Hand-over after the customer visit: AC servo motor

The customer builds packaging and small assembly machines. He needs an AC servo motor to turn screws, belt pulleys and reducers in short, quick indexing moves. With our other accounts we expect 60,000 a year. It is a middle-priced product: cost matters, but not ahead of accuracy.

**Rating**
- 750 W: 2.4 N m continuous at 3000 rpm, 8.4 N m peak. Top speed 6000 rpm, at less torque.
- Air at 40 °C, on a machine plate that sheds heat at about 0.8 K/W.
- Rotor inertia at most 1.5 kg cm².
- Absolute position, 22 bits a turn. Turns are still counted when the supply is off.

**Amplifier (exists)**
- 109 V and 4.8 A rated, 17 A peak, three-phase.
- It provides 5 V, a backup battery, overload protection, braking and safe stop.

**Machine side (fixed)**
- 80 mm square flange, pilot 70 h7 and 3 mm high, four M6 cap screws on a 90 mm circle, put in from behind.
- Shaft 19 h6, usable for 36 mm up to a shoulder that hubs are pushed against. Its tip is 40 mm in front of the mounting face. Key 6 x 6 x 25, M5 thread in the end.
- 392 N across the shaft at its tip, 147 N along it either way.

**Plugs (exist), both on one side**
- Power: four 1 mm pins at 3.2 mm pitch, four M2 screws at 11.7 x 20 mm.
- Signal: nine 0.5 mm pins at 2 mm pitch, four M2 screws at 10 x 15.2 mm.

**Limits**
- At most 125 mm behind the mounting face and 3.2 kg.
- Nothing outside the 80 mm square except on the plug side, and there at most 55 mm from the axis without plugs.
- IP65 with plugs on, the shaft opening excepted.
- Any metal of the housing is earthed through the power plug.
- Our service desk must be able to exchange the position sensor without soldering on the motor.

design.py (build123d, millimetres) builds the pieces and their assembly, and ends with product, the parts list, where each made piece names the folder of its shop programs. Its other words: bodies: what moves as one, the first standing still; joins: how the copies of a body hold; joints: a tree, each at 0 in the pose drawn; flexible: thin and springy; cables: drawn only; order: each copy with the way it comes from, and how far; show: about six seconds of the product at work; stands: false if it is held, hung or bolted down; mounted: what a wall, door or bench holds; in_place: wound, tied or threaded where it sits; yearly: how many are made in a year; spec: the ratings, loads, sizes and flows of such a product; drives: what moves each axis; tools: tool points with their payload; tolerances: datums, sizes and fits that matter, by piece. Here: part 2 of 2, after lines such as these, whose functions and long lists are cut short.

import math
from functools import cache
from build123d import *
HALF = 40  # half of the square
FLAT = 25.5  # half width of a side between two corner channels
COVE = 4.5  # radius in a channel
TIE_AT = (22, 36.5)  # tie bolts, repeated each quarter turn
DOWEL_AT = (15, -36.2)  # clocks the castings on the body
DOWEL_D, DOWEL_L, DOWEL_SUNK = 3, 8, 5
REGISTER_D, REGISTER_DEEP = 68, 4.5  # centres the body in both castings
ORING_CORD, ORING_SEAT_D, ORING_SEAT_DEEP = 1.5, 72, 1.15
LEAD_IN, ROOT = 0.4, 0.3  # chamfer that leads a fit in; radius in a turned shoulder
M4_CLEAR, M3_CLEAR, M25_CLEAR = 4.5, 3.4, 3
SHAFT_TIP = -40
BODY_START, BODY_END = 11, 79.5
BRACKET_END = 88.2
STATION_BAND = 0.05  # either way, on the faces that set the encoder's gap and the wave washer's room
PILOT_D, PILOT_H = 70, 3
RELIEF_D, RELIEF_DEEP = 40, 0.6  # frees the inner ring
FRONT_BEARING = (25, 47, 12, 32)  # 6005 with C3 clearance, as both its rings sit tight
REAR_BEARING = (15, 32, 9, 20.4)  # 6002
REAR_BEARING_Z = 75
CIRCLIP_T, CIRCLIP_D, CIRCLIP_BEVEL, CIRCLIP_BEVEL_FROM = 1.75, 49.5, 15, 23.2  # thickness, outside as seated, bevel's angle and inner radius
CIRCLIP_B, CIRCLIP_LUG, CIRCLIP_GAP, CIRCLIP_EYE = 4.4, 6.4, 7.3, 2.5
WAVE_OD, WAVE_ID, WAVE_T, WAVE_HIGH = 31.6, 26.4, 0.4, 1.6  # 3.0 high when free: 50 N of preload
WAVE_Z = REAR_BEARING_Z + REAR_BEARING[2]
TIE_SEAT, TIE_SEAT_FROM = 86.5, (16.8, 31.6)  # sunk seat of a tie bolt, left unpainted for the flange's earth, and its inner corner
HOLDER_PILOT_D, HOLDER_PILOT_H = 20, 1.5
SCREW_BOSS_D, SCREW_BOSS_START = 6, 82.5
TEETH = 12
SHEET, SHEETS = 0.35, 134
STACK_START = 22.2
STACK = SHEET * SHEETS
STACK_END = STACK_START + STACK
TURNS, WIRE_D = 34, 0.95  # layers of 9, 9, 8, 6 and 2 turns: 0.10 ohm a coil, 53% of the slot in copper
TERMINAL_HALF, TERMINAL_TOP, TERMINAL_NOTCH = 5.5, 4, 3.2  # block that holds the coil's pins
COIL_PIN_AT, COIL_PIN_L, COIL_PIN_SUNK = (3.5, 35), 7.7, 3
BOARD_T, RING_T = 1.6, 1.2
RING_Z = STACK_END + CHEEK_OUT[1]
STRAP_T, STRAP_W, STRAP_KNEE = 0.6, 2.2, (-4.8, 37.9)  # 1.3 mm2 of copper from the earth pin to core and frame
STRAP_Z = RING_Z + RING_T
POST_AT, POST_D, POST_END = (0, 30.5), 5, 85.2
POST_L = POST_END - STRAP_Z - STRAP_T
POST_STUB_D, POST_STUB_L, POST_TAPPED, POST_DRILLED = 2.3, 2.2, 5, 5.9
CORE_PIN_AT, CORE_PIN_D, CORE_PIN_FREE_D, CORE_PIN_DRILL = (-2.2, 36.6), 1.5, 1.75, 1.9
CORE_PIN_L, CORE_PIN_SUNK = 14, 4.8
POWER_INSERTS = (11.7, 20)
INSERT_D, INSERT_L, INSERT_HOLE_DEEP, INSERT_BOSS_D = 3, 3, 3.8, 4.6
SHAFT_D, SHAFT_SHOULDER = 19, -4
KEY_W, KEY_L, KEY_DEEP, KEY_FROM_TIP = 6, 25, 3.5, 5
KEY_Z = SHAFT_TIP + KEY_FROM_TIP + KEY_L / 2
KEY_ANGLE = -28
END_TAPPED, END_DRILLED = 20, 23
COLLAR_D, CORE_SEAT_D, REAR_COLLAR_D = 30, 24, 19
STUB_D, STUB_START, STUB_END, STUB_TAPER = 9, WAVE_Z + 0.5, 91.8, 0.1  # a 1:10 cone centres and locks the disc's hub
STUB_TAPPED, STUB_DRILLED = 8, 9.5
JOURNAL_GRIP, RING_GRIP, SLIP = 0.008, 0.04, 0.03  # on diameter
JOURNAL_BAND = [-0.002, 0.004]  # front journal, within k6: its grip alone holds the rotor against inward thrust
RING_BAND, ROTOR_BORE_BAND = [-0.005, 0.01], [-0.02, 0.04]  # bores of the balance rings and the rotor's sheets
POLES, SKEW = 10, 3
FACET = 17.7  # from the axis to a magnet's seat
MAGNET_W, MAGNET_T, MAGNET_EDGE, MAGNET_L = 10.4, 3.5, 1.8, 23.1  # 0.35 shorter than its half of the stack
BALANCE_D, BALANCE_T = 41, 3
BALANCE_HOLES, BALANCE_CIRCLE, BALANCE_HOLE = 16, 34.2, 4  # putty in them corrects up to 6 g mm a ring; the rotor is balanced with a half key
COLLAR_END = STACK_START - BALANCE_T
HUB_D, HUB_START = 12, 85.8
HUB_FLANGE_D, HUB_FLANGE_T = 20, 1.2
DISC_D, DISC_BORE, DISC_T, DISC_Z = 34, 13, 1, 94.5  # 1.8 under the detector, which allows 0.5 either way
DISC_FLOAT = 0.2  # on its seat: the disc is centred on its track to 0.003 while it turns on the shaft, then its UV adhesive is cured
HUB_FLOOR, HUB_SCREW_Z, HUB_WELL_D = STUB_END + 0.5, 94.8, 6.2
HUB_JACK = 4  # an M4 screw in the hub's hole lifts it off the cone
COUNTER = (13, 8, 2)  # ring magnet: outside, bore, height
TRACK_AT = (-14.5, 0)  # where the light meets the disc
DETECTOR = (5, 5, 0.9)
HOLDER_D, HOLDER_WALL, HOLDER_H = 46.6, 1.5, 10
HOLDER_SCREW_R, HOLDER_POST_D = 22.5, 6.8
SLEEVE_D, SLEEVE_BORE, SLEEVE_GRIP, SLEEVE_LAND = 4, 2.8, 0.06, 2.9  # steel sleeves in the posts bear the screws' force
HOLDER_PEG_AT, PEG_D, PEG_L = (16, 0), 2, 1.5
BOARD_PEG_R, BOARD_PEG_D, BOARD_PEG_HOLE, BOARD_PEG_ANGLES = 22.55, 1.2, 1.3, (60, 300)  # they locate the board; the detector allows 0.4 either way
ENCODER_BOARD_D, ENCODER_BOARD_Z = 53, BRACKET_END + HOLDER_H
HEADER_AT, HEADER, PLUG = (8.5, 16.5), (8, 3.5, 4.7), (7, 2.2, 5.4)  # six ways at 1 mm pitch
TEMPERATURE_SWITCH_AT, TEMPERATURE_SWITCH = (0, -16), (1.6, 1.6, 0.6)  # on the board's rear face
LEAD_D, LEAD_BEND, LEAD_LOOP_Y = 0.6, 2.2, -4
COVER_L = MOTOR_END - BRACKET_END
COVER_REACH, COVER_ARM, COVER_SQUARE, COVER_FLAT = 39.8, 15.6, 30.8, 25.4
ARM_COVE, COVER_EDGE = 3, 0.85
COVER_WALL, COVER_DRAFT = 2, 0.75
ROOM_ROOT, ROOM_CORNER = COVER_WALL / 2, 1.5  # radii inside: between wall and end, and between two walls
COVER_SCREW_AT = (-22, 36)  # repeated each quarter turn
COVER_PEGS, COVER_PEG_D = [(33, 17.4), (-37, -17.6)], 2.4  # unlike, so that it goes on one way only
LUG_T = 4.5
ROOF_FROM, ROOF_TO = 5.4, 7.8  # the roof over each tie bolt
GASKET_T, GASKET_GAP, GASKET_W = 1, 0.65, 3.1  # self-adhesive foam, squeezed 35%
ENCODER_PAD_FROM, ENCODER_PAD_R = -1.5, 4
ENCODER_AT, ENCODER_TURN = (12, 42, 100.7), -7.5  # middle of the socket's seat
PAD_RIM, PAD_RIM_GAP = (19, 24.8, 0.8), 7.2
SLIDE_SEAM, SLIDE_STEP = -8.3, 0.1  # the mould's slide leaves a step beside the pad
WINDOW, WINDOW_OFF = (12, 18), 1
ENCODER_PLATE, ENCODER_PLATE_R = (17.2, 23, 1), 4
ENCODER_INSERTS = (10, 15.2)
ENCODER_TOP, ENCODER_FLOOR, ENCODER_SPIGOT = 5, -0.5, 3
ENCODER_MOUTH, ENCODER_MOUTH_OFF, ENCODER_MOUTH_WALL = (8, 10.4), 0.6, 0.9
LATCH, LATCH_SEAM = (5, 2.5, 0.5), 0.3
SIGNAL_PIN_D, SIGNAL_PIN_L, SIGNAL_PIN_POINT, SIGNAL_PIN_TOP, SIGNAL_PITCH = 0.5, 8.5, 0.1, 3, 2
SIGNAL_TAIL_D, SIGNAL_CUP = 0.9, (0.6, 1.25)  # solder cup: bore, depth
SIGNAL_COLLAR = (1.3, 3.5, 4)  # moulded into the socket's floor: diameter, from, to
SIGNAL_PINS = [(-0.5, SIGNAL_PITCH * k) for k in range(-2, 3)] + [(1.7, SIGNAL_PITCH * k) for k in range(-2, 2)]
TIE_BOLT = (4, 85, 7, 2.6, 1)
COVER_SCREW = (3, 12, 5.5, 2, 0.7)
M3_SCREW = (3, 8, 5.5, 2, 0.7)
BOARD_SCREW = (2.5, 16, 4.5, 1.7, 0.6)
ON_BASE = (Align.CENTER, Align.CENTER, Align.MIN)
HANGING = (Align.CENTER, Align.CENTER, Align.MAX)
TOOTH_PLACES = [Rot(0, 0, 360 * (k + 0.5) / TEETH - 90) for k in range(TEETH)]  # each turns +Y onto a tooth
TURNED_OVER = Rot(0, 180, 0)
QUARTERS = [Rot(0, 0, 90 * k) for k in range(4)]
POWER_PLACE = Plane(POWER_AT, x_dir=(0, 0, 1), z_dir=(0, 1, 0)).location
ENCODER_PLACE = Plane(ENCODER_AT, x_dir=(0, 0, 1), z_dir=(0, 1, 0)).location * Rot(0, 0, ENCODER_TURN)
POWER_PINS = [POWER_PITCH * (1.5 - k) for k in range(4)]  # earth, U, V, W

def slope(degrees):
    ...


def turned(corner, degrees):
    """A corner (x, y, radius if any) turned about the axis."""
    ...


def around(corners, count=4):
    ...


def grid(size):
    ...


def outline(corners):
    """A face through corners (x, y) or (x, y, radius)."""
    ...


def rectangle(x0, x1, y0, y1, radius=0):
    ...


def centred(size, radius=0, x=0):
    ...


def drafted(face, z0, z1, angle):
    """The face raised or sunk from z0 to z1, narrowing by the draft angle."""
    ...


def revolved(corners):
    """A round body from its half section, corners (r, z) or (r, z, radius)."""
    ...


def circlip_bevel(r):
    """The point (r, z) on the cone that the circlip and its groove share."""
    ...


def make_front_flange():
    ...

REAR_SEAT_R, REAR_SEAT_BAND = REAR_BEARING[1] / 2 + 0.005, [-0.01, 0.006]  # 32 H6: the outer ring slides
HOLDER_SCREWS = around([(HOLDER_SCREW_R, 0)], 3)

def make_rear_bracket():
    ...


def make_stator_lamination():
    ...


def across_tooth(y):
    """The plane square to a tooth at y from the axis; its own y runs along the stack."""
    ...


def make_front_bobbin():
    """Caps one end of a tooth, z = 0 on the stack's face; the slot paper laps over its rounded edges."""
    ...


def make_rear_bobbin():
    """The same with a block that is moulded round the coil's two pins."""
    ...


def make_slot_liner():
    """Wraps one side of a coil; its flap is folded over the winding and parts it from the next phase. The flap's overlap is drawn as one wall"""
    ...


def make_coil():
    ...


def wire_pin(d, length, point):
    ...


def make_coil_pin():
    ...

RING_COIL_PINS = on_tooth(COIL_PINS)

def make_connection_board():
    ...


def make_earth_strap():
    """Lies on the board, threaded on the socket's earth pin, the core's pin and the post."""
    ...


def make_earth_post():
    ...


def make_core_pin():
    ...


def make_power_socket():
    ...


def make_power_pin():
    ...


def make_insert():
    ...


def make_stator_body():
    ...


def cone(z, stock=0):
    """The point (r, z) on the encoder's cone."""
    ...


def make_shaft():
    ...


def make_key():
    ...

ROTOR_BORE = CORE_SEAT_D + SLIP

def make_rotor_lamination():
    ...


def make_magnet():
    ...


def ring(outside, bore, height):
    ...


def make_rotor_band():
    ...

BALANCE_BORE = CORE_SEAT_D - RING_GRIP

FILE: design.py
@cache
def make_balance_ring():
    with BuildPart() as part:
        Cylinder(BALANCE_D / 2, BALANCE_T, align=ON_BASE)
        Hole(BALANCE_BORE / 2)
        chamfer(part.faces().sort_by(Axis.Z)[0].inner_wires()[0].edges(), LEAD_IN)
        with PolarLocations(BALANCE_CIRCLE / 2, BALANCE_HOLES):
            Hole(BALANCE_HOLE / 2)
    return part.part


def make_balance_weight():
    with BuildPart() as putty:
        Cylinder(BALANCE_HOLE / 2 - 0.02, BALANCE_T, align=ON_BASE)
    return putty.part


def bearing_ring(size, outer):
    # The outer ring is drawn as one with its seals and its row of balls, which runs in the inner ring's groove
    bore, outside, width, split = size
    ball = (outside - bore) / 7
    with BuildPart() as part:
        add(ring(outside, split + 0.2, width) if outer else ring(split, bore, width))
        chamfer(part.edges().filter_by(GeomType.CIRCLE).group_by(SortBy.RADIUS)[-1 if outer else 0], 0.3)
        with Locations((0, 0, width / 2)):
            Torus((outside + bore) / 4, ball if outer else ball + 0.02, mode=Mode.ADD if outer else Mode.SUBTRACT)
    return part.part


def make_front_bearing_outer():
    return bearing_ring(FRONT_BEARING, True)


def make_front_bearing_inner():
    return bearing_ring(FRONT_BEARING, False)


def make_rear_bearing_outer():
    return bearing_ring(REAR_BEARING, True)


def make_rear_bearing_inner():
    return bearing_ring(REAR_BEARING, False)


def make_circlip():
    outer = CIRCLIP_D / 2
    reach, across = outer - CIRCLIP_LUG + CIRCLIP_EYE, CIRCLIP_GAP / 2 + CIRCLIP_EYE
    turn = math.asin(across / reach)
    with BuildPart() as clip:
        with BuildSketch() as flat:
            Circle(outer + CIRCLIP_B)
            with Locations((0, -0.2 * CIRCLIP_B)):
                Circle(outer - 0.8 * CIRCLIP_B, mode=Mode.SUBTRACT)  # off centre: the ring thins toward its lugs
            with Locations(Rot(0, 0, math.degrees(turn)) * Pos(-CIRCLIP_GAP / 4, -outer)):
                Rectangle(2 * CIRCLIP_EYE + CIRCLIP_GAP / 2, 2 * CIRCLIP_LUG)
            mirror(about=Plane.YZ)
            Circle(outer, mode=Mode.INTERSECT)
            Rectangle(CIRCLIP_GAP, 2 * outer, align=(Align.CENTER, Align.MAX), mode=Mode.SUBTRACT)
            fillet(flat.vertices(), 0.2 * CIRCLIP_B)
            with Locations(*[(side * across, -reach * math.cos(turn)) for side in (-1, 1)]):
                Circle(CIRCLIP_EYE / 2, mode=Mode.SUBTRACT)
        extrude(amount=CIRCLIP_T)
        with Locations((0, 0, -FRONT_BEARING[2])):
            add(revolved([circlip_bevel(outer - 3), circlip_bevel(outer + 1), (outer + 1, circlip_bevel(outer - 3)[1])]), mode=Mode.SUBTRACT)
    return clip.part


def make_wave_washer():
    wave, turns = (WAVE_HIGH - WAVE_T) / 2, [math.radians(10 * k) for k in range(36)]
    rims = [Edge.make_spline([(d / 2 * math.cos(a), d / 2 * math.sin(a), wave + wave * math.cos(3 * a)) for a in turns], periodic=True) for d in (WAVE_ID, WAVE_OD)]
    with BuildPart() as washer:
        extrude(Face.make_surface_from_curves(*rims), amount=WAVE_T, dir=(0, 0, 1))
    return washer.part


def make_o_ring():
    with BuildPart() as seal:
        Torus((REGISTER_D + ORING_CORD) / 2, ORING_CORD / 2)
    return seal.part


def make_dowel():
    return wire_pin(DOWEL_D, DOWEL_L, 0.3)


def pan_screw(d, length, head_d, head_h, washer):
    """Pan head with a cross recess; z = 0 bears on the work, under the captive washer."""
    top = washer + head_h
    with BuildPart() as screw:
        under = [(head_d / 2, 0), (head_d / 2, washer - 0.15), (head_d / 2 - 0.4, washer - 0.05), (head_d / 2, washer + 0.1)]
        add(revolved([(0, washer - length), (0.38 * d, washer - length), (d / 2, washer - length + 0.12 * d), (d / 2, 0), *under, (head_d / 2, top, 0.6 * head_h), (0, top)]))
        for turn in (0, 90):
            extrude(Rot(0, 0, turn) * Plane.XZ * outline([(-0.5 * d, top), (-0.15 * d, top - 0.7 * head_h), (0.15 * d, top - 0.7 * head_h), (0.5 * d, top)]), amount=0.1 * d, both=True, mode=Mode.SUBTRACT)
    return screw.part


def make_tie_bolt():
    return pan_screw(*TIE_BOLT)


def make_cover_screw():
    return pan_screw(*COVER_SCREW)


def make_m3_screw():
    return pan_screw(*M3_SCREW)


def make_board_screw():
    return pan_screw(*BOARD_SCREW)


# ---------------------------------------------------------------- Encoder

COUNTER_Z = DISC_Z + DISC_T
HUB_END = COUNTER_Z + COUNTER[2]
HUB_FRONT = [(HUB_D / 2 - 0.3, HUB_START), (HUB_D / 2, HUB_START + 0.3), (HUB_D / 2, DISC_Z - HUB_FLANGE_T, 0.4), (HUB_FLANGE_D / 2, DISC_Z - HUB_FLANGE_T)]
DISC_SEAT_R = (DISC_BORE - DISC_FLOAT) / 2
HUB_BACK = [(COUNTER[1] / 2 - 0.35, HUB_END), (COUNTER[1] / 2 - 0.05, HUB_END - 0.3), (COUNTER[1] / 2 - 0.05, COUNTER_Z), (DISC_SEAT_R - 0.3, COUNTER_Z),
            (DISC_SEAT_R, COUNTER_Z - 0.3), (DISC_SEAT_R, DISC_Z), (HUB_FLANGE_D / 2, DISC_Z)]
HUB_BORE = [cone(HUB_START, 0.3), cone(HUB_START + 0.3), (*cone(HUB_FLOOR), ROOT), (HUB_JACK / 2, HUB_FLOOR)]


@cache
def make_disc_hub():
    with BuildPart() as hub:
        add(revolved([*HUB_BORE[::-1], *HUB_FRONT, *HUB_BACK[::-1], (HUB_WELL_D / 2, HUB_END), (HUB_WELL_D / 2, HUB_SCREW_Z), (HUB_JACK / 2, HUB_SCREW_Z)]))
    return hub.part


def make_code_disc():
    return ring(DISC_D, DISC_BORE, DISC_T)


def make_counting_magnet():
    return ring(*COUNTER)


BOARD_PEGS = [turned((BOARD_PEG_R, 0), angle) for angle in BOARD_PEG_ANGLES]


@cache
def make_optics_holder():
    """Dust ring and heat shield round the disc; it locates the board. z = 0 lies on the bracket."""
    r, pilot, lean, grip = HOLDER_D / 2, HOLDER_PILOT_D / 2 + 0.1, slope(0.6) * HOLDER_H, (SLEEVE_D - SLEEVE_GRIP) / 2
    with BuildPart() as holder:
        add(revolved([(pilot + 0.3, 0), (r + lean, 0), (r, HOLDER_H), (r - HOLDER_WALL, HOLDER_H), (r - HOLDER_WALL - lean, HOLDER_WALL, 0.5), (pilot, HOLDER_WALL), (pilot, 0.3)]))
        with Locations(*HOLDER_SCREWS):
            Cone(HOLDER_POST_D / 2 + lean, HOLDER_POST_D / 2, HOLDER_H, align=ON_BASE)
            add(revolved([(0, 0), (grip, 0), (grip, SLEEVE_LAND), (grip + lean, HOLDER_H), (0, HOLDER_H)]), mode=Mode.SUBTRACT)
        with Locations(*[(x, y, HOLDER_H) for x, y in BOARD_PEGS]):
            Cone(BOARD_PEG_D / 2, BOARD_PEG_D / 2 - 0.1, PEG_L, align=ON_BASE)
        with Locations(HOLDER_PEG_AT):
            Cone(PEG_D / 2 - 0.1, PEG_D / 2, PEG_L, align=HANGING)
    return holder.part


def make_board_sleeve():
    with BuildPart() as sleeve:
        Cylinder(SLEEVE_D / 2, HOLDER_H, align=ON_BASE)
        chamfer(sleeve.edges().filter_by(GeomType.CIRCLE), 0.15)
        Hole(SLEEVE_BORE / 2)
    return sleeve.part


def make_detector():
    with BuildPart() as detector:
        Box(*DETECTOR, align=HANGING)
        with Locations((0, 0, -DETECTOR[2])):
            Box(3.2, 3.6, 0.2, mode=Mode.SUBTRACT)
    return detector.part


def make_temperature_switch():
    with BuildPart() as switch:
        Box(*TEMPERATURE_SWITCH, align=ON_BASE)
    return switch.part


@cache
def make_encoder_board():
    with BuildPart() as board:
        Cylinder(ENCODER_BOARD_D / 2, BOARD_T, align=ON_BASE)
        with Locations(*HOLDER_SCREWS):
            Hole(M25_CLEAR / 2)
        with Locations(*BOARD_PEGS):
            Hole(BOARD_PEG_HOLE / 2)
    return board.part


PLUG_SEAT = 1  # floor of the header


def plug_face(play):
    """Two ribs on one side key the plug."""
    with BuildSketch() as face:
        Rectangle(PLUG[0] + play, PLUG[1] + play)
        with Locations(*[(side * 2.5, PLUG[1] / 2) for side in (-1, 1)]):
            Rectangle(0.6 + play, 0.4 + play)
    return face.face()


def make_header():
    with BuildPart() as header:
        Box(*HEADER, align=ON_BASE)
        extrude(Plane.XY.offset(PLUG_SEAT) * plug_face(-0.02), amount=HEADER[2], mode=Mode.SUBTRACT)
    return header.part


def make_lead_plug():
    with BuildPart() as plug:
        extrude(plug_face(0), amount=PLUG[2])
    return plug.part


def cover_corners(inset=0):
    """The cover's wall: four arms on a square whose corners follow the body's channels."""
    reach, arm, square, flat = (size - inset for size in (COVER_REACH, COVER_ARM, COVER_SQUARE, COVER_FLAT))
    edge = max(COVER_EDGE - inset, 0.6)
    side = [(reach, arm, edge + 0.4), (square, arm, ARM_COVE + inset), (square, flat, edge) if inset < 1 else (square, flat - 1.4, 1)]
    return around([*side, *[(flat, flat, COVE + inset)] * (inset < 1), *[(y, x, r) for x, y, r in side[::-1]]])


def cover_corner_block(side, z0, z1):
    """Fills the notch beside an arm, on the cover screw's side (-1) or the tie bolt's (1)."""
    back = slope(COVER_DRAFT) * (z0 - GASKET_GAP)
    inner, flat, reach = COVER_ARM - 1.5, COVER_FLAT - back, COVER_REACH - back
    return drafted(outline([(side * inner, COVER_SQUARE - 1), (side * flat, COVER_SQUARE - 1), (side * flat, reach, COVER_EDGE), (side * inner, reach)]), z0, z1, COVER_DRAFT)


def encoder_pad_face():
    """Seen on the socket side: x as the motor's, y along the cover."""
    top = COVER_FLAT - slope(COVER_DRAFT) * (COVER_L - GASKET_GAP)
    return outline([(x, z, ENCODER_PAD_R) for x, z in ((ENCODER_PAD_FROM, GASKET_GAP), (COVER_FLAT, GASKET_GAP), (top, COVER_L), (ENCODER_PAD_FROM, COVER_L))])


SOCKET_SEAT = Pos(0, 0, -BRACKET_END) * ENCODER_PLACE
PAD_UNDERSIDE = HALF + 0.3  # clears the tie bolt's head


def slide_step():
    """What the slide takes off the arm beside the pad."""
    face = lambda z: COVER_REACH - slope(COVER_DRAFT) * (z - GASKET_GAP) - SLIDE_STEP
    end = COVER_L - COVER_WALL
    with BuildPart() as step:
        extrude(Plane.YZ.offset(SLIDE_SEAM) * outline([(face(0), 0), (HALF + 1, 0), (HALF + 1, end), (face(end), end)]), amount=COVER_ARM, dir=(1, 0, 0))
    return step.part


def cover_room():
    corners = [(x, y, max(radius, ROOM_CORNER)) for x, y, radius in cover_corners(COVER_WALL)]
    with BuildPart() as room:
        add(drafted(outline(corners), GASKET_GAP, COVER_L - COVER_WALL, COVER_DRAFT))
        fillet(room.faces().sort_by(Axis.Z)[-1].edges(), ROOM_ROOT)
    return room.part


def cover_window():
    return SOCKET_SEAT * drafted(centred(WINDOW, 2, WINDOW_OFF), 0, COVER_SQUARE - ENCODER_AT[1], 0.6)


def bolt_pocket():
    """Room for a tie bolt's head under its roof."""
    x, y = COVER_ARM - 0.2, COVER_SQUARE - 0.2
    return drafted(outline([(x, y, ARM_COVE), (FLAT + 2, y), (FLAT + 2, PAD_UNDERSIDE), (x, PAD_UNDERSIDE)]), -0.5, ROOF_FROM, COVER_DRAFT)


@cache
def make_encoder_cover():
    """z = 0 lies on the bracket."""
    with BuildPart() as cover:
        corners = cover_corners()
        housing = [*corners[:3], (COVER_FLAT, COVER_FLAT, COVE), (COVER_FLAT, COVER_REACH, COVER_EDGE), *corners[7:]]  # one notch is filled, to carry the socket
        add(drafted(outline(housing), GASKET_GAP, COVER_L, COVER_DRAFT))
        fillet(cover.faces().sort_by(Axis.Z)[-1].edges(), 0.5)
        add(slide_step(), mode=Mode.SUBTRACT)
        with Locations(*QUARTERS):
            add(cover_corner_block(-1, GASKET_GAP, LUG_T))
            add(cover_corner_block(1, ROOF_FROM, ROOF_TO))
            add(drafted(rectangle(0.3 - COVER_FLAT, -COVER_ARM - 0.1, COVER_SQUARE + 0.1, COVER_REACH - 0.1, 2.9), GASKET_GAP, 0, 0))  # stop: sets the gasket's squeeze
        extrude(across_tooth(ENCODER_AT[1]) * encoder_pad_face(), amount=ENCODER_AT[1] - COVER_REACH + 1)
        with Locations(*QUARTERS):
            add(bolt_pocket(), mode=Mode.SUBTRACT)
        with BuildSketch(Plane(SOCKET_SEAT)):
            RectangleRounded(PAD_RIM[0], PAD_RIM[1], ENCODER_PLATE_R + 0.9)
            RectangleRounded(ENCODER_PLATE[0] + 0.2, ENCODER_PLATE[1] + 0.2, ENCODER_PLATE_R + 0.1, mode=Mode.SUBTRACT)
            Rectangle(2 * PAD_RIM[0], PAD_RIM_GAP, mode=Mode.SUBTRACT)
        extrude(amount=PAD_RIM[2])
        add([cover_room(), cover_window()], mode=Mode.SUBTRACT)
        with Locations(*around([COVER_SCREW_AT])):
            Cylinder(M3_CLEAR / 2, LUG_T, align=ON_BASE, mode=Mode.SUBTRACT)
        with Locations(*COVER_PEGS):
            Cone(COVER_PEG_D / 2 - 0.1, COVER_PEG_D / 2, PEG_L, align=HANGING)
    return cover.part


GASKET_INSET = 0.15


@cache
def make_cover_gasket():
    with BuildPart() as gasket:
        extrude(outline(cover_corners(GASKET_INSET)), amount=GASKET_T)
        extrude(outline(cover_corners(GASKET_INSET + GASKET_W)), amount=GASKET_T, mode=Mode.SUBTRACT)
    return gasket.part


def socket_pockets():
    """They core out the two bars between their inserts, from below."""
    y = ENCODER_INSERTS[1] / 2 - 0.5
    return [drafted(rectangle(-2.2, 2.2, side * y - 0.8, side * y + 0.8, 0.3), -ENCODER_SPIGOT, ENCODER_TOP - 1.2, 1) for side in (-1, 1)]


@cache
def make_encoder_socket():
    """z = 0 lies on the cover's pad."""
    plate, wall, half = ENCODER_PLATE[2], ENCODER_MOUTH_WALL, ENCODER_MOUTH[1] / 2
    x, y, right = ENCODER_INSERTS[0] / 2 + INSERT_BOSS_D / 2, ENCODER_INSERTS[1] / 2 + INSERT_BOSS_D / 2, ENCODER_MOUTH_OFF + ENCODER_MOUTH[0] / 2
    left = right - ENCODER_MOUTH[0]
    side = lambda s, waist: [(s * x, -s * y, 2.2), (s * x, -s * half, 0.4), (waist, -s * half), (waist, s * half), (s * x, s * half, 0.4), (s * x, s * y, 2.2)]
    with BuildPart() as socket:
        extrude(centred(ENCODER_PLATE, ENCODER_PLATE_R), amount=plate)
        add(drafted(centred((WINDOW[0] - 0.2, WINDOW[1] - 0.2), 2, WINDOW_OFF), 0, -ENCODER_SPIGOT, 1))
        add(drafted(outline(side(1, right + wall) + side(-1, left - wall)), plate, ENCODER_TOP, 0.6))
        add(drafted(rectangle(left, right, -half, half), ENCODER_TOP, ENCODER_FLOOR, 0.6), mode=Mode.SUBTRACT)
        add(drafted(rectangle(right - 2, right + 0.3, half - 1.9, half + 0.3), ENCODER_FLOOR, ENCODER_TOP, 0.6))  # keys the plug
        with Locations((right - 0.7, half - 0.6, ENCODER_TOP)):
            Box(1.1, 1.1, 1.5, align=HANGING, mode=Mode.SUBTRACT)
        with Locations((right, -0.4, ENCODER_FLOOR)):
            Box(1.6, 3.6, 3, align=ON_BASE)
        with Locations(*[(0, s * (ENCODER_INSERTS[1] / 2 - 0.2), ENCODER_TOP - LATCH_SEAM) for s in (-1, 1)]):
            Box(LATCH[0] + 2 * LATCH_SEAM, LATCH[1] + 2 * LATCH_SEAM, LATCH_SEAM, align=ON_BASE, mode=Mode.SUBTRACT)
            Box(LATCH[0], LATCH[1], LATCH[2] + LATCH_SEAM, align=ON_BASE)  # lands that locate the plug's shell, each in a seam
        with Locations(*[(u, v, ENCODER_TOP) for u, v in grid(ENCODER_INSERTS)]):
            Cylinder(INSERT_D / 2, INSERT_HOLE_DEEP, align=HANGING, mode=Mode.SUBTRACT)
        add(socket_pockets(), mode=Mode.SUBTRACT)
        with Locations(*[(u, v, SIGNAL_PIN_TOP - SIGNAL_PIN_L) for u, v in SIGNAL_PINS]):
            add(make_signal_pin(), mode=Mode.SUBTRACT)
    return socket.part


def signal_pin_profile(collar, cup):
    """Half section from the cup's floor round to the point, for a collar's diameter and a cup's depth."""
    tail, pin, (_, z0, z1) = SIGNAL_TAIL_D / 2, SIGNAL_PIN_D / 2, SIGNAL_COLLAR
    hollow = [(SIGNAL_CUP[0] / 2, cup), (SIGNAL_CUP[0] / 2, 0)] if cup else []
    rim = [(tail, z0), (collar / 2, z0), (collar / 2, z1)] if collar > SIGNAL_TAIL_D else []
    return [(0, cup), *hollow, (tail, 0), *rim, (tail, z1), (pin, z1 + 0.4), (pin, SIGNAL_PIN_L - SIGNAL_PIN_POINT), (pin - SIGNAL_PIN_POINT, SIGNAL_PIN_L), (0, SIGNAL_PIN_L)]


@cache
def make_signal_pin():
    return revolved(signal_pin_profile(SIGNAL_COLLAR[0], SIGNAL_CUP[1]))


# ---------------------------------------------------------------- Assembly

MOTOR = Plane((0, 0, HALF), x_dir=(0, 0, 1), z_dir=(1, 0, 0)).location
ROTOR = MOTOR * Rot(0, 0, KEY_ANGLE)


def at(z, x=0, y=0):
    return MOTOR * Pos(x, y, z)


def on_rotor(z):
    return ROTOR * Pos(0, 0, z)


if __name__ == "__main__":
    magnet, insert, dowel, o_ring, weight = make_magnet(), make_insert(), make_dowel(), make_o_ring(), make_balance_weight()
    sleeve = make_board_sleeve()
    tie_bolt, cover_screw, m3_screw, board_screw = make_tie_bolt(), make_cover_screw(), make_m3_screw(), make_board_screw()
    assembly = Compound(children=[
        MOTOR * make_front_flange(),  # Front flange-1
        MOTOR * make_stator_body(),  # Stator body-1
        MOTOR * make_rear_bracket(),  # Rear bracket-1
        *[at(STACK_START + SHEET * k) * make_stator_lamination() for k in range(SHEETS)],  # Stator lamination
        *[at(STACK_END) * place * make_rear_bobbin() for place in TOOTH_PLACES],  # Rear bobbin
        *[at(STACK_START) * place * TURNED_OVER * make_front_bobbin() for place in TOOTH_PLACES],  # Front bobbin
        *[at(z) * place * turn * make_slot_liner() for place in TOOTH_PLACES for z, turn in ((STACK_END, Rot()), (STACK_START, TURNED_OVER))],  # Slot liner
        *[at(STACK_END) * place * make_coil() for place in TOOTH_PLACES],  # Coil
        *[at(STACK_END + TERMINAL_TOP - COIL_PIN_SUNK, x, y) * make_coil_pin() for x, y in RING_COIL_PINS],  # Coil pin
        at(RING_Z) * make_connection_board(),  # Connection board-1
        at(STRAP_Z) * make_earth_strap(),  # Earth strap-1
        at(STRAP_Z + STRAP_T, *POST_AT) * make_earth_post(),  # Earth post-1
        at(STACK_END - CORE_PIN_SUNK, *CORE_PIN_AT) * make_core_pin(),  # Core earth pin-1
        MOTOR * POWER_PLACE * make_power_socket(),  # Power socket-1
        *[MOTOR * POWER_PLACE * Pos(0, y) * make_power_pin() for y in POWER_PINS],  # Power pin
        *[MOTOR * POWER_PLACE * Pos(x, y) * insert for x, y in grid(POWER_INSERTS)],  # Power insert
        *[at(z, *DOWEL_AT) * dowel for z in (BODY_START - DOWEL_SUNK, BODY_END + DOWEL_SUNK - DOWEL_L)],  # Dowel
        *[at(z) * o_ring for z in (BODY_START - ORING_SEAT_DEEP / 2, BODY_END + ORING_SEAT_DEEP / 2)],  # O-ring
        *[at(TIE_SEAT, x, y) * tie_bolt for x, y in around([TIE_AT])],  # Tie bolt
        at(BRACKET_END, *POST_AT) * m3_screw,  # Earth screw-1
        at(0) * make_front_bearing_outer(),  # Front bearing outer-1
        at(FRONT_BEARING[2]) * make_circlip(),  # Circlip-1
        at(REAR_BEARING_Z) * make_rear_bearing_outer(),  # Rear bearing outer-1
        at(WAVE_Z) * make_wave_washer(),  # Wave washer-1
        ROTOR * make_shaft(),  # Shaft-1
        ROTOR * Plane((0, SHAFT_D / 2 - KEY_DEEP, KEY_Z), x_dir=(0, 0, 1), z_dir=(0, 1, 0)).location * make_key(),  # Key-1
        on_rotor(0) * make_front_bearing_inner(),  # Front bearing inner-1
        on_rotor(REAR_BEARING_Z) * make_rear_bearing_inner(),  # Rear bearing inner-1
        *[on_rotor(STACK_START + SHEET * k) * make_rotor_lamination() for k in range(SHEETS // 2)],  # Rotor lamination
        *[on_rotor(STACK_START + SHEET * (k + 1)) * TURNED_OVER * make_rotor_lamination() for k in range(SHEETS // 2, SHEETS)],  # Rotor lamination
        *[on_rotor(STACK_START + STACK * (2 * row + 1) / 4 - MAGNET_L / 2) * Rot(0, 0, 360 * k / POLES + SKEW * (0.5 - row)) * Pos(0, FACET) * magnet for row in (0, 1) for k in range(POLES)],  # Magnet

        on_rotor(STACK_START) * make_rotor_band(),  # Rotor band-1
        *[on_rotor(z) * make_balance_ring() for z in (COLLAR_END, STACK_END)],  # Balance ring
        *[on_rotor(z) * Pos(side * BALANCE_CIRCLE / 2, 0) * weight for z, side in ((COLLAR_END, 1), (STACK_END, -1))],  # Balance weight
        ROTOR * make_disc_hub(),  # Disc hub-1
        on_rotor(HUB_SCREW_Z) * m3_screw,  # Hub screw-1
        on_rotor(DISC_Z) * make_code_disc(),  # Code disc-1
        on_rotor(COUNTER_Z) * make_counting_magnet(),  # Counting magnet-1
        at(BRACKET_END) * make_optics_holder(),  # Optics holder-1
        *[at(BRACKET_END, x, y) * sleeve for x, y in HOLDER_SCREWS],  # Board sleeve
        at(ENCODER_BOARD_Z) * make_encoder_board(),  # Encoder board-1
        at(ENCODER_BOARD_Z, *TRACK_AT) * make_detector(),  # Detector-1
        at(ENCODER_BOARD_Z + BOARD_T, *TEMPERATURE_SWITCH_AT) * make_temperature_switch(),  # Temperature switch-1
        at(ENCODER_BOARD_Z + BOARD_T, *HEADER_AT) * make_header(),  # Header-1
        at(ENCODER_BOARD_Z + BOARD_T + PLUG_SEAT, *HEADER_AT) * make_lead_plug(),  # Lead plug-1
        *[at(ENCODER_BOARD_Z + BOARD_T, x, y) * board_screw for x, y in HOLDER_SCREWS],  # Board screw
        at(BRACKET_END) * make_cover_gasket(),  # Cover gasket-1
        at(BRACKET_END) * make_encoder_cover(),  # Encoder cover-1
        *[at(BRACKET_END + LUG_T, x, y) * cover_screw for x, y in around([COVER_SCREW_AT])],  # Cover screw
        MOTOR * ENCODER_PLACE * make_encoder_socket(),  # Encoder socket-1
        *[MOTOR * ENCODER_PLACE * Pos(x, y, SIGNAL_PIN_TOP - SIGNAL_PIN_L) * make_signal_pin() for x, y in SIGNAL_PINS],  # Signal pin
        *[MOTOR * ENCODER_PLACE * Pos(x, y, ENCODER_TOP) * insert for x, y in grid(ENCODER_INSERTS)],  # Encoder insert
    ])


def copies(name, count):
    return [f"{name}-{k + 1}" for k in range(count)]


def made(name, material, finish, **more):
    return {name: {"folder": name.lower().replace(" ", "_"), "material": material, "finish": finish, **more}}


def thread(screw):
    d, length, _, _, washer = screw
    return [{"male": True, "d": d, "pitch": {2.5: 0.45, 3: 0.5, 4: 0.7}[d], "from": [0, 0, 0], "to": [0, 0, washer - length]}]


def tapped(d, pitch, places, z0, z1):
    return [{"male": False, "d": d, "pitch": pitch, "from": [x, y, z0], "to": [x, y, z1]} for x, y in places]


def world(place, *point):
    return [round(v, 2) for v in (place * Pos(*point)).position]


def heading(place, *way):
    return [round(a - b, 3) for a, b in zip((place * Pos(*way)).position, place.position)]


FRONT, REAR, SOCKET_SIDE = [-1, 0, 0], [1, 0, 0], [0, -1, 0]
STATOR_SHEETS, ROTOR_SHEETS = copies("Stator lamination", SHEETS), copies("Rotor lamination", SHEETS)
FRONT_BOBBINS, REAR_BOBBINS = copies("Front bobbin", TEETH), copies("Rear bobbin", TEETH)
COILS, COIL_PIN_COPIES, LINERS = copies("Coil", TEETH), copies("Coil pin", 2 * TEETH), copies("Slot liner", 2 * TEETH)
MAGNETS, POWER_PIN_COPIES, SIGNAL_PIN_COPIES = copies("Magnet", 2 * POLES), copies("Power pin", 4), copies("Signal pin", 9)
PLASTIC, BLACK, NATURAL = "PBT-GF30 V0", "#2b2b2f plastic", "#e6dfc8 plastic"


def put(names, way, travel):
    return {"put": [names] if isinstance(names, str) else names, "from": way, "travel": travel}


def signal_lead(way, pin, colour):
    """One wire from its way in the plug to its pin's solder cup, where its insulation ends. It lies in a loop over the board, so that the cover lifts off while it is plugged."""
    x, top = HEADER_AT[0] + way - 2.5, ENCODER_BOARD_Z + BOARD_T + PLUG_SEAT + PLUG[2]
    level, tail = top + LEAD_BEND, MOTOR * ENCODER_PLACE
    loop = [((x, HEADER_AT[1], top), (0, 0, 1)), ((x, HEADER_AT[1] - LEAD_BEND, level), (0, -1, 0)), ((x, LEAD_LOOP_Y, level), (0, -1, 0)),
            ((0, LEAD_LOOP_Y - x, level), (-1, 0, 0)), ((-x, LEAD_LOOP_Y, level), (0, 1, 0)), ((-x, HEADER_AT[1] / 2, top), (0, 1, 0))]
    return {"d": LEAD_D, "finish": f"{colour} plastic", "through": [
        *[["stator", world(MOTOR, *point), heading(MOTOR, *along)] for point, along in loop],
        ["stator", world(tail, *SIGNAL_PINS[pin], SIGNAL_PIN_TOP - SIGNAL_PIN_L), SOCKET_SIDE]]}


def fit(d, z, size):
    """The band of a round about the axis, at a point on its skin."""
    return {"at": [d / 2, 0, z], "size": size}


def station(r, z):
    """The band of a face square to the axis, from its piece's first datum."""
    return {"at": [r, 0, z], "place": STATION_BAND}


RIM_R, JOURNAL_Z, CONE_Z = (ORING_SEAT_D / 2 + HALF) / 2, FRONT_BEARING[2] / 2, (STUB_START + STUB_END) / 2
JOURNAL_D, CONE_D = FRONT_BEARING[0] + JOURNAL_GRIP, 2 * cone(CONE_Z)[0]


def sems(screw, grams, more=""):
    d, length = screw[:2]
    return {"bought": f"pan head screw M{d}x{length}, head to JIS B 1111, with captive spring washer{more}", "material": "steel", "finish": "zinc steel",
            "grams": grams, "threads": thread(screw)}


product = {
    "name": "AC servo motor, 750 W, 80 mm flange, keyed shaft",
    "yearly": 60000,
    "pieces": {
        **made("Front flange", "aluminium A380", "aluminium", threads=tapped(4, 0.7, around([TIE_AT]), BODY_START, 0)),
        **made("Rear bracket", "aluminium A380", "#252528 paint",
               threads=tapped(3, 0.5, around([COVER_SCREW_AT]), BRACKET_END, BODY_END) + tapped(2.5, 0.45, HOLDER_SCREWS, BRACKET_END, SCREW_BOSS_START)),
        **made("Stator body", "BMC", "#414145 plastic"),  # a mineral-filled, low-shrink encapsulating grade of 0.9 W/m K: the winding's heat leaves through it
        # One die would take the rotor's sheet out of the stator's bore; the press frees one piece a stroke, so each has its own
        **made("Stator lamination", "electrical steel M270-35A", "steel"),
        **made("Rotor lamination", "electrical steel M270-35A", "steel"),
        **made("Front bobbin", PLASTIC, NATURAL),
        **made("Rear bobbin", PLASTIC, NATURAL),
        **made("Coil pin", "brass C260", "tin"),
        **made("Connection board", "FR4", "green"),
        **made("Earth strap", "copper", "tin"),
        **made("Earth post", "brass C360", "brass", threads=tapped(3, 0.5, [(0, 0)], POST_L, POST_L - POST_TAPPED)),
        **made("Power socket", PLASTIC, BLACK),
        **made("Power pin", "brass C260", "gold"),
        **made("Shaft", "steel C45", "bright steel",
               threads=tapped(5, 0.8, [(0, 0)], SHAFT_TIP, SHAFT_TIP + END_TAPPED) + tapped(3, 0.5, [(0, 0)], STUB_END, STUB_END - STUB_TAPPED)),
        **made("Balance ring", "sintered stainless steel", "steel"),
        **made("Disc hub", "stainless steel 303", "stainless steel", threads=tapped(HUB_JACK, 0.7, [(0, 0)], HUB_FLOOR, HUB_SCREW_Z)),
        **made("Optics holder", PLASTIC, BLACK),
        **made("Encoder board", "FR4", "green"),
        **made("Encoder cover", PLASTIC, "#343438 plastic"),
        **made("Cover gasket", "foam", "black foam"),  # closed-cell silicone sponge, good for 200 C
        **made("Encoder socket", PLASTIC, BLACK),
        **made("Signal pin", "brass C260", "gold"),
        # Wire and paper are bought on the roll and wound here; a coil's grams include 2 of resin between its turns
        # At 2.4 N m and 3000 rpm copper loses 38 W hot and iron 13 W. On a plate of 0.8 K/W in air of 40 C the winding reaches 110 C, the bracket 92 C and the encoder's board 75 C
        "Coil": {"bought": f"motor winding of enamelled copper wire {WIRE_D} mm, class F, {TURNS} turns, 4.8 A, 3.2 W", "material": "copper", "finish": "copper", "grams": 28.5},
        "Slot liner": {"bought": "aramid slot paper 0.18 thick, class H, cut from the roll and creased", "material": "aramid paper", "finish": "#efe6c8 plastic", "grams": 0.25, "flexible": True},
        "Magnet": {"bought": f"sintered NdFeB magnet N48SH, crowned segment {MAGNET_W} x {MAGNET_T} x {MAGNET_L}, nickel plated", "material": "NdFeB", "finish": "nickel", "grams": 5.3},
        "Rotor band": {"bought": "glass-fibre banding tape with epoxy, wound 0.3 thick", "material": "glass fibre", "finish": "#d8cf9e plastic", "grams": 3.5},
        "Balance weight": {"bought": "epoxy balancing putty", "material": "epoxy", "finish": "#3a62b0 plastic", "grams": 0.07},
        # Both bearings are sealed and greased for life; the shaft's opening has no seal of its own and is outside IP65
        "Front bearing outer": {"bought": "BEARING 6005 2RS C3", "material": "steel"},
        "Front bearing inner": {"bought": "BEARING 6005 2RS C3", "material": "steel"},
        "Rear bearing outer": {"bought": "BEARING 6002"},
        "Rear bearing inner": {"bought": "BEARING 6002"},
        "Circlip": {"bought": "bevelled bore circlip 47 x 1.75, 15 degrees, for taking up end play", "material": "spring steel", "finish": "blackened spring steel", "grams": 6.5},
        "Wave washer": {"bought": "wave spring washer for bearing 6201, 31.6 x 26.4 x 0.4, 50 N", "material": "spring steel", "finish": "bright steel", "grams": 0.74, "flexible": True},
        "Key": {"bought": "parallel key DIN6885 A 6 x 6 x 25, steel C45", "material": "steel C45", "finish": "steel", "grams": 6.7},
        "Core earth pin": {"bought": "slotted spring pin ISO 8752 1.5 x 14, heavy duty, tin plated", "material": "spring steel", "finish": "tin", "grams": 0.12, "flexible": True},
        "Dowel": {"bought": "ISO2338 3x8"},
        "O-ring": {"bought": "ORING 68x1.5", "material": "rubber FKM"},
        "Power insert": {"bought": "INSERT M2x3", "finish": "nickel"},
        "Encoder insert": {"bought": "INSERT M2x3"},
        "Tie bolt": sems(TIE_BOLT, 7.6),
        "Cover screw": sems(COVER_SCREW, 1),
        "Earth screw": sems(M3_SCREW, 0.8),
        "Hub screw": sems(M3_SCREW, 0.8, " and thread-locking patch"),
        "Board screw": sems(BOARD_SCREW, 0.8),
        "Board sleeve": {"bought": "knurled steel compression limiter M2.5, 4 x 2.8 x 10", "material": "steel", "finish": "zinc steel", "grams": 0.5},
        "Code disc": {"bought": "reflective encoder disc, chromium on glass, 34 x 13 x 1, 512 lines and a 9-bit pseudo-random absolute track", "material": "glass", "finish": "chrome", "grams": 1.9},
        "Counting magnet": {"bought": "ferrite ring magnet 13 x 8 x 2, magnetised across", "material": "ferrite", "finish": "dark grey", "grams": 0.8},
        "Detector": {"bought": "reflective absolute encoder chip of the iC-PZ kind, with LED, code reader, 14-bit interpolator and run-out correction, SPI, QFN32, 125 C",
                     "material": "epoxy", "finish": "black plastic", "grams": 0.1},
        "Temperature switch": {"bought": "temperature switch chip of the TMP302B kind, set to 80 C by its pins, SOT563, 125 C", "material": "epoxy", "finish": "black plastic", "grams": 0.003},
        "Header": {"bought": "Molex Pico-Clasp header 501331-0607, 6 ways, 105 C", "material": "PA6", "finish": NATURAL, "grams": 0.1},
        "Lead plug": {"bought": "Molex Pico-Clasp plug 501330-0600 with crimp contacts, 6 ways, 105 C", "material": "PBT-GF30", "finish": "white plastic", "grams": 0.1},
    },
    "bodies": {
        "stator": ["Front flange-1", "Stator body-1", "Rear bracket-1"],
        "rotor": ["Shaft-1", "Key-1", "Front bearing inner-1", "Rear bearing inner-1", *ROTOR_SHEETS, *MAGNETS, "Rotor band-1", *copies("Balance ring", 2),
                  *copies("Balance weight", 2), "Disc hub-1", "Hub screw-1", "Code disc-1", "Counting magnet-1"],
    },
    "joins": [
        *[[REAR_BOBBINS[k // 2], pin, "overmould"] for k, pin in enumerate(COIL_PIN_COPIES)],
        *[[pin, COILS[k // 2], "solder"] for k, pin in enumerate(COIL_PIN_COPIES)],
        *[[pin, "Connection board-1", "solder"] for pin in (*COIL_PIN_COPIES, *POWER_PIN_COPIES, "Earth post-1", "Core earth pin-1")],
        *[[pin, "Earth strap-1", "solder"] for pin in (POWER_PIN_COPIES[0], "Core earth pin-1", "Earth post-1")],
        *[["Core earth pin-1", sheet, "press"] for sheet in STATOR_SHEETS[-10:]],
        *[["Power socket-1", pin, "overmould"] for pin in POWER_PIN_COPIES],
        *[[name, "Power socket-1", "press"] for name in copies("Power insert", 4)],  # knurled and heat-set
        *[["Stator body-1", name, "overmould"] for name in (*STATOR_SHEETS, *FRONT_BOBBINS, *REAR_BOBBINS, *LINERS, *COILS, *COIL_PIN_COPIES, *POWER_PIN_COPIES,
                                                           "Connection board-1", "Earth strap-1", "Earth post-1", "Core earth pin-1", "Power socket-1")],
        ["Front bearing outer-1", "Front flange-1", "glue"], ["Circlip-1", "Front flange-1", "snap"],  # the compound cures fully at 50 C, between cold start and running heat, before the flange is warmed for the rotor
        ["Dowel-1", "Front flange-1", "press"], ["Dowel-2", "Rear bracket-1", "press"],  # a light fit, m6 in H7; the body shuts them in
        *[[name, "Shaft-1", "press"] for name in ("Key-1", "Front bearing inner-1", "Rear bearing inner-1", *copies("Balance ring", 2))],
        *[[sheet, "Shaft-1", "glue"] for sheet in ROTOR_SHEETS],  # retaining compound takes up the play of bore and tongue
        *[["Rotor band-1", name, "tie"] for name in MAGNETS],
        *[[f"Balance weight-{k}", f"Balance ring-{k}", "glue"] for k in (1, 2)],
        ["Code disc-1", "Disc hub-1", "glue"], ["Counting magnet-1", "Disc hub-1", "glue"],
        *[[name, "Optics holder-1", "press"] for name in copies("Board sleeve", 3)],
        *[[name, "Encoder board-1", "solder"] for name in ("Detector-1", "Temperature switch-1", "Header-1")],
        ["Lead plug-1", "Header-1", "press"],  # a friction lock that is unplugged by hand
        ["Encoder socket-1", "Encoder cover-1", "glue"], ["Cover gasket-1", "Encoder cover-1", "glue"],
        *[["Encoder socket-1", pin, "overmould"] for pin in SIGNAL_PIN_COPIES],
        *[[name, "Encoder socket-1", "press"] for name in copies("Encoder insert", 4)],  # knurled and heat-set
    ],
    "tolerances": {
        "Shaft": {"datums": [[(JOURNAL_D + COLLAR_D) / 4, 0, FRONT_BEARING[2]], [JOURNAL_D / 2, 0, JOURNAL_Z]],
                  "features": [fit(SHAFT_D, KEY_Z, "h6"), fit(JOURNAL_D, JOURNAL_Z, JOURNAL_BAND), fit(CONE_D, CONE_Z, "js6"),
                               station((REAR_BEARING[0] + REAR_COLLAR_D) / 4, REAR_BEARING_Z)]},
        "Front flange": {"features": [fit(PILOT_D, -PILOT_H / 2, "h7"), station((RELIEF_D + FRONT_BEARING[1]) / 4, 0)]},
        "Stator body": {"features": [station(RIM_R, BODY_START)]},
        "Rear bracket": {"datums": [[RIM_R, 0, BODY_END], [REGISTER_D / 2, 0, BODY_END + REGISTER_DEEP / 2], [*DOWEL_AT, BODY_END + DOWEL_SUNK / 2]],
                         "features": [fit(2 * REAR_SEAT_R, WAVE_Z, REAR_SEAT_BAND), station(WAVE_ID / 2, WAVE_Z + WAVE_HIGH), station(RIM_R, BRACKET_END)]},
        "Disc hub": {"features": [fit(CONE_D, CONE_Z, "JS8"), station((DISC_BORE + HUB_FLANGE_D) / 4, DISC_Z)]},
        "Balance ring": {"features": [fit(BALANCE_BORE, BALANCE_T / 2, RING_BAND)]},
        "Rotor lamination": {"features": [fit(ROTOR_BORE, SHEET / 2, ROTOR_BORE_BAND)]},
    },
    "joints": [{"name": "shaft", "type": "hinge", "on": "stator", "moves": "rotor", "at": world(MOTOR, 0, 0, 0), "axis": REAR}],
    # All twelve coils drive all twenty magnets; rated torque holds to 3000 rpm and falls toward the top speed of 6000
    "drives": [{"joint": "shaft", "by": ["Coil-1", "Magnet-1"], "rated": 2.4, "peak": 8.4, "speed": 36000, "brake": False}],
    "tools": [{"on": "Shaft-1", "at": world(MOTOR, 0, 0, SHAFT_TIP), "payload_kg": 40}],
    # Rails, all from the amplifier, which also holds the fuses, the overload trip, the stop circuit and the dynamic brake:
    #   U, V, W: PWM, 109 V, 4.8 A rated, 17 A peak -> power pins 2 to 4 -> connection board -> four coils in series a phase, in star
    #   earth: power pin 1 -> earth strap -> core earth pin, and earth post -> rear bracket -> tie bolts -> flange
    #   5 V, 0.1 A (red, black) and battery 3.6 V (orange) -> signal pins -> lead plug -> encoder board -> detector, and a turn counter that is still to be worked out
    #   position: RS-485 pair (blue, white) from the board's transceiver; shield (grey) to the board's earthed screw
    #   at 80 C the temperature switch turns the transceiver off, and without a position the amplifier can't drive the motor
    "cables": [signal_lead(*lead) for lead in ((0, 2, "red"), (1, 7, "black"), (2, 1, "blue"), (3, 6, "white"), (4, 0, "orange"), (5, 5, "grey"))],
    "order": [
        {"group": "power socket", "steps": [{"put": POWER_PIN_COPIES}, put("Power socket-1", SOCKET_SIDE, 12)]},
        *[{"group": f"bobbin {k}", "steps": [{"put": COIL_PIN_COPIES[2 * k:2 * k + 2]}, put(name, FRONT, 8)]} for k, name in enumerate(REAR_BOBBINS)],
        {"group": "stator", "steps": [
            {"put": STATOR_SHEETS[:1]}, *[put(sheet, REAR, 5) for sheet in STATOR_SHEETS[1:]],
            *[put(f"@bobbin {k}", REAR, 10) for k in range(TEETH)], put(FRONT_BOBBINS, FRONT, 10),
            *[{"put": names, "in_place": "wound"} for names in (LINERS[::2], LINERS[1::2], COILS)],  # with the chain of teeth opened out; it is closed and welded next
            put("Core earth pin-1", REAR, 15), put("Connection board-1", REAR, 10), {"put": ["@power socket"], "path": [[-4, 0, 0], [0, -15, 0]]},
            put("Earth strap-1", REAR, 8), put("Earth post-1", REAR, 8),
            put("Stator body-1", FRONT, 80), put(copies("Power insert", 4), SOCKET_SIDE, 10)]},
        {"group": "rotor core", "steps": [{"put": ROTOR_SHEETS[:1]}, *[put(sheet, REAR, 5) for sheet in ROTOR_SHEETS[1:]]]},
        {"group": "rotor", "steps": [
            {"put": ["Shaft-1"]}, put("Balance ring-1", REAR, 80), put("@rotor core", REAR, 80), put("Balance ring-2", REAR, 30),
            *[put(name, heading(ROTOR * Rot(0, 0, 360 * k / POLES + SKEW * (0.5 - k // POLES)), 0, 1, 0), 8) for k, name in enumerate(MAGNETS)],
            {"put": ["Rotor band-1"], "in_place": "wound"}, put("Balance weight-1", FRONT, 8), put("Balance weight-2", REAR, 8),
            put(["Rear bearing outer-1", "Rear bearing inner-1"], REAR, 25)]},  # pressed on by its inner ring, with the shaft's collar on the anvil
        {"group": "holder", "steps": [{"put": ["Optics holder-1"]}, put(copies("Board sleeve", 3), REAR, 14)]},
        {"group": "board", "steps": [{"put": ["Encoder board-1"]}, put("Detector-1", FRONT, 5), put("Temperature switch-1", REAR, 5), put("Header-1", REAR, 5)]},
        {"group": "encoder socket", "steps": [
            {"put": SIGNAL_PIN_COPIES}, put("Encoder socket-1", SOCKET_SIDE, 10), put(copies("Encoder insert", 4), SOCKET_SIDE, 8)]},
        {"group": "cover", "steps": [{"put": ["Encoder cover-1"]}, put("@encoder socket", SOCKET_SIDE, 10), put("Cover gasket-1", FRONT, 8)]},
        {"group": "bracket", "steps": [{"put": ["Rear bracket-1"]}, put("Dowel-2", FRONT, 10), put("Wave washer-1", FRONT, 15)]},
        {"put": ["Front flange-1"]}, put("Dowel-1", REAR, 10),
        put(["Front bearing outer-1", "Front bearing inner-1"], REAR, 20), put("Circlip-1", REAR, 10),
        put("@rotor", REAR, 60), put("O-ring-1", REAR, 90), put("@stator", REAR, 95), put("O-ring-2", REAR, 20), put("@bracket", REAR, 25),
        put(copies("Tie bolt", 4), REAR, 90), put("Earth screw-1", REAR, 12),
        put("@holder", REAR, 12), put("Disc hub-1", REAR, 15), put("Hub screw-1", REAR, 15),
        put("Code disc-1", REAR, 8), put("Counting magnet-1", REAR, 8),  # a vacuum cup sets the disc, and a camera centres it on the turning shaft
        put("@board", REAR, 10), put(copies("Board screw", 3), REAR, 20),  # then the angle to the poles and what is left of the run-out are measured and stored
        put("Lead plug-1", REAR, 8), put("@cover", REAR, 25), put(copies("Cover screw", 4), REAR, 35),
        put("Key-1", heading(ROTOR, 0, 1, 0), 10),
    ],
    "show": [{"move": {"shaft": 90}, "seconds": 0.8}, {"move": {"shaft": 180}, "seconds": 0.8}, {"move": {"shaft": 1080}, "seconds": 2.2}, {"move": {"shaft": 0}, "seconds": 2.2}],
    "stands": False,
    "mounted": ["Front flange-1"],
    "spec": {
        "grams": 2800, "size": [152, 88.8, 80], "volts": 109, "watts": 750, "ip": 65,  # watts at the shaft; sealed with both plugs screwed on
        "mates": [["Front flange-1", "PCD 90"], ["Shaft-1", "M5"]],
        "loads": [{"on": "Shaft-1", "newtons": 392, "way": [0, 0, -1], "at": world(MOTOR, 0, 0, SHAFT_TIP)},
                  {"on": "Shaft-1", "newtons": 147, "way": REAR, "at": world(MOTOR, 0, 0, SHAFT_TIP)},
                  {"joint": "shaft", "newton_metres": 8.4}],
    },
}
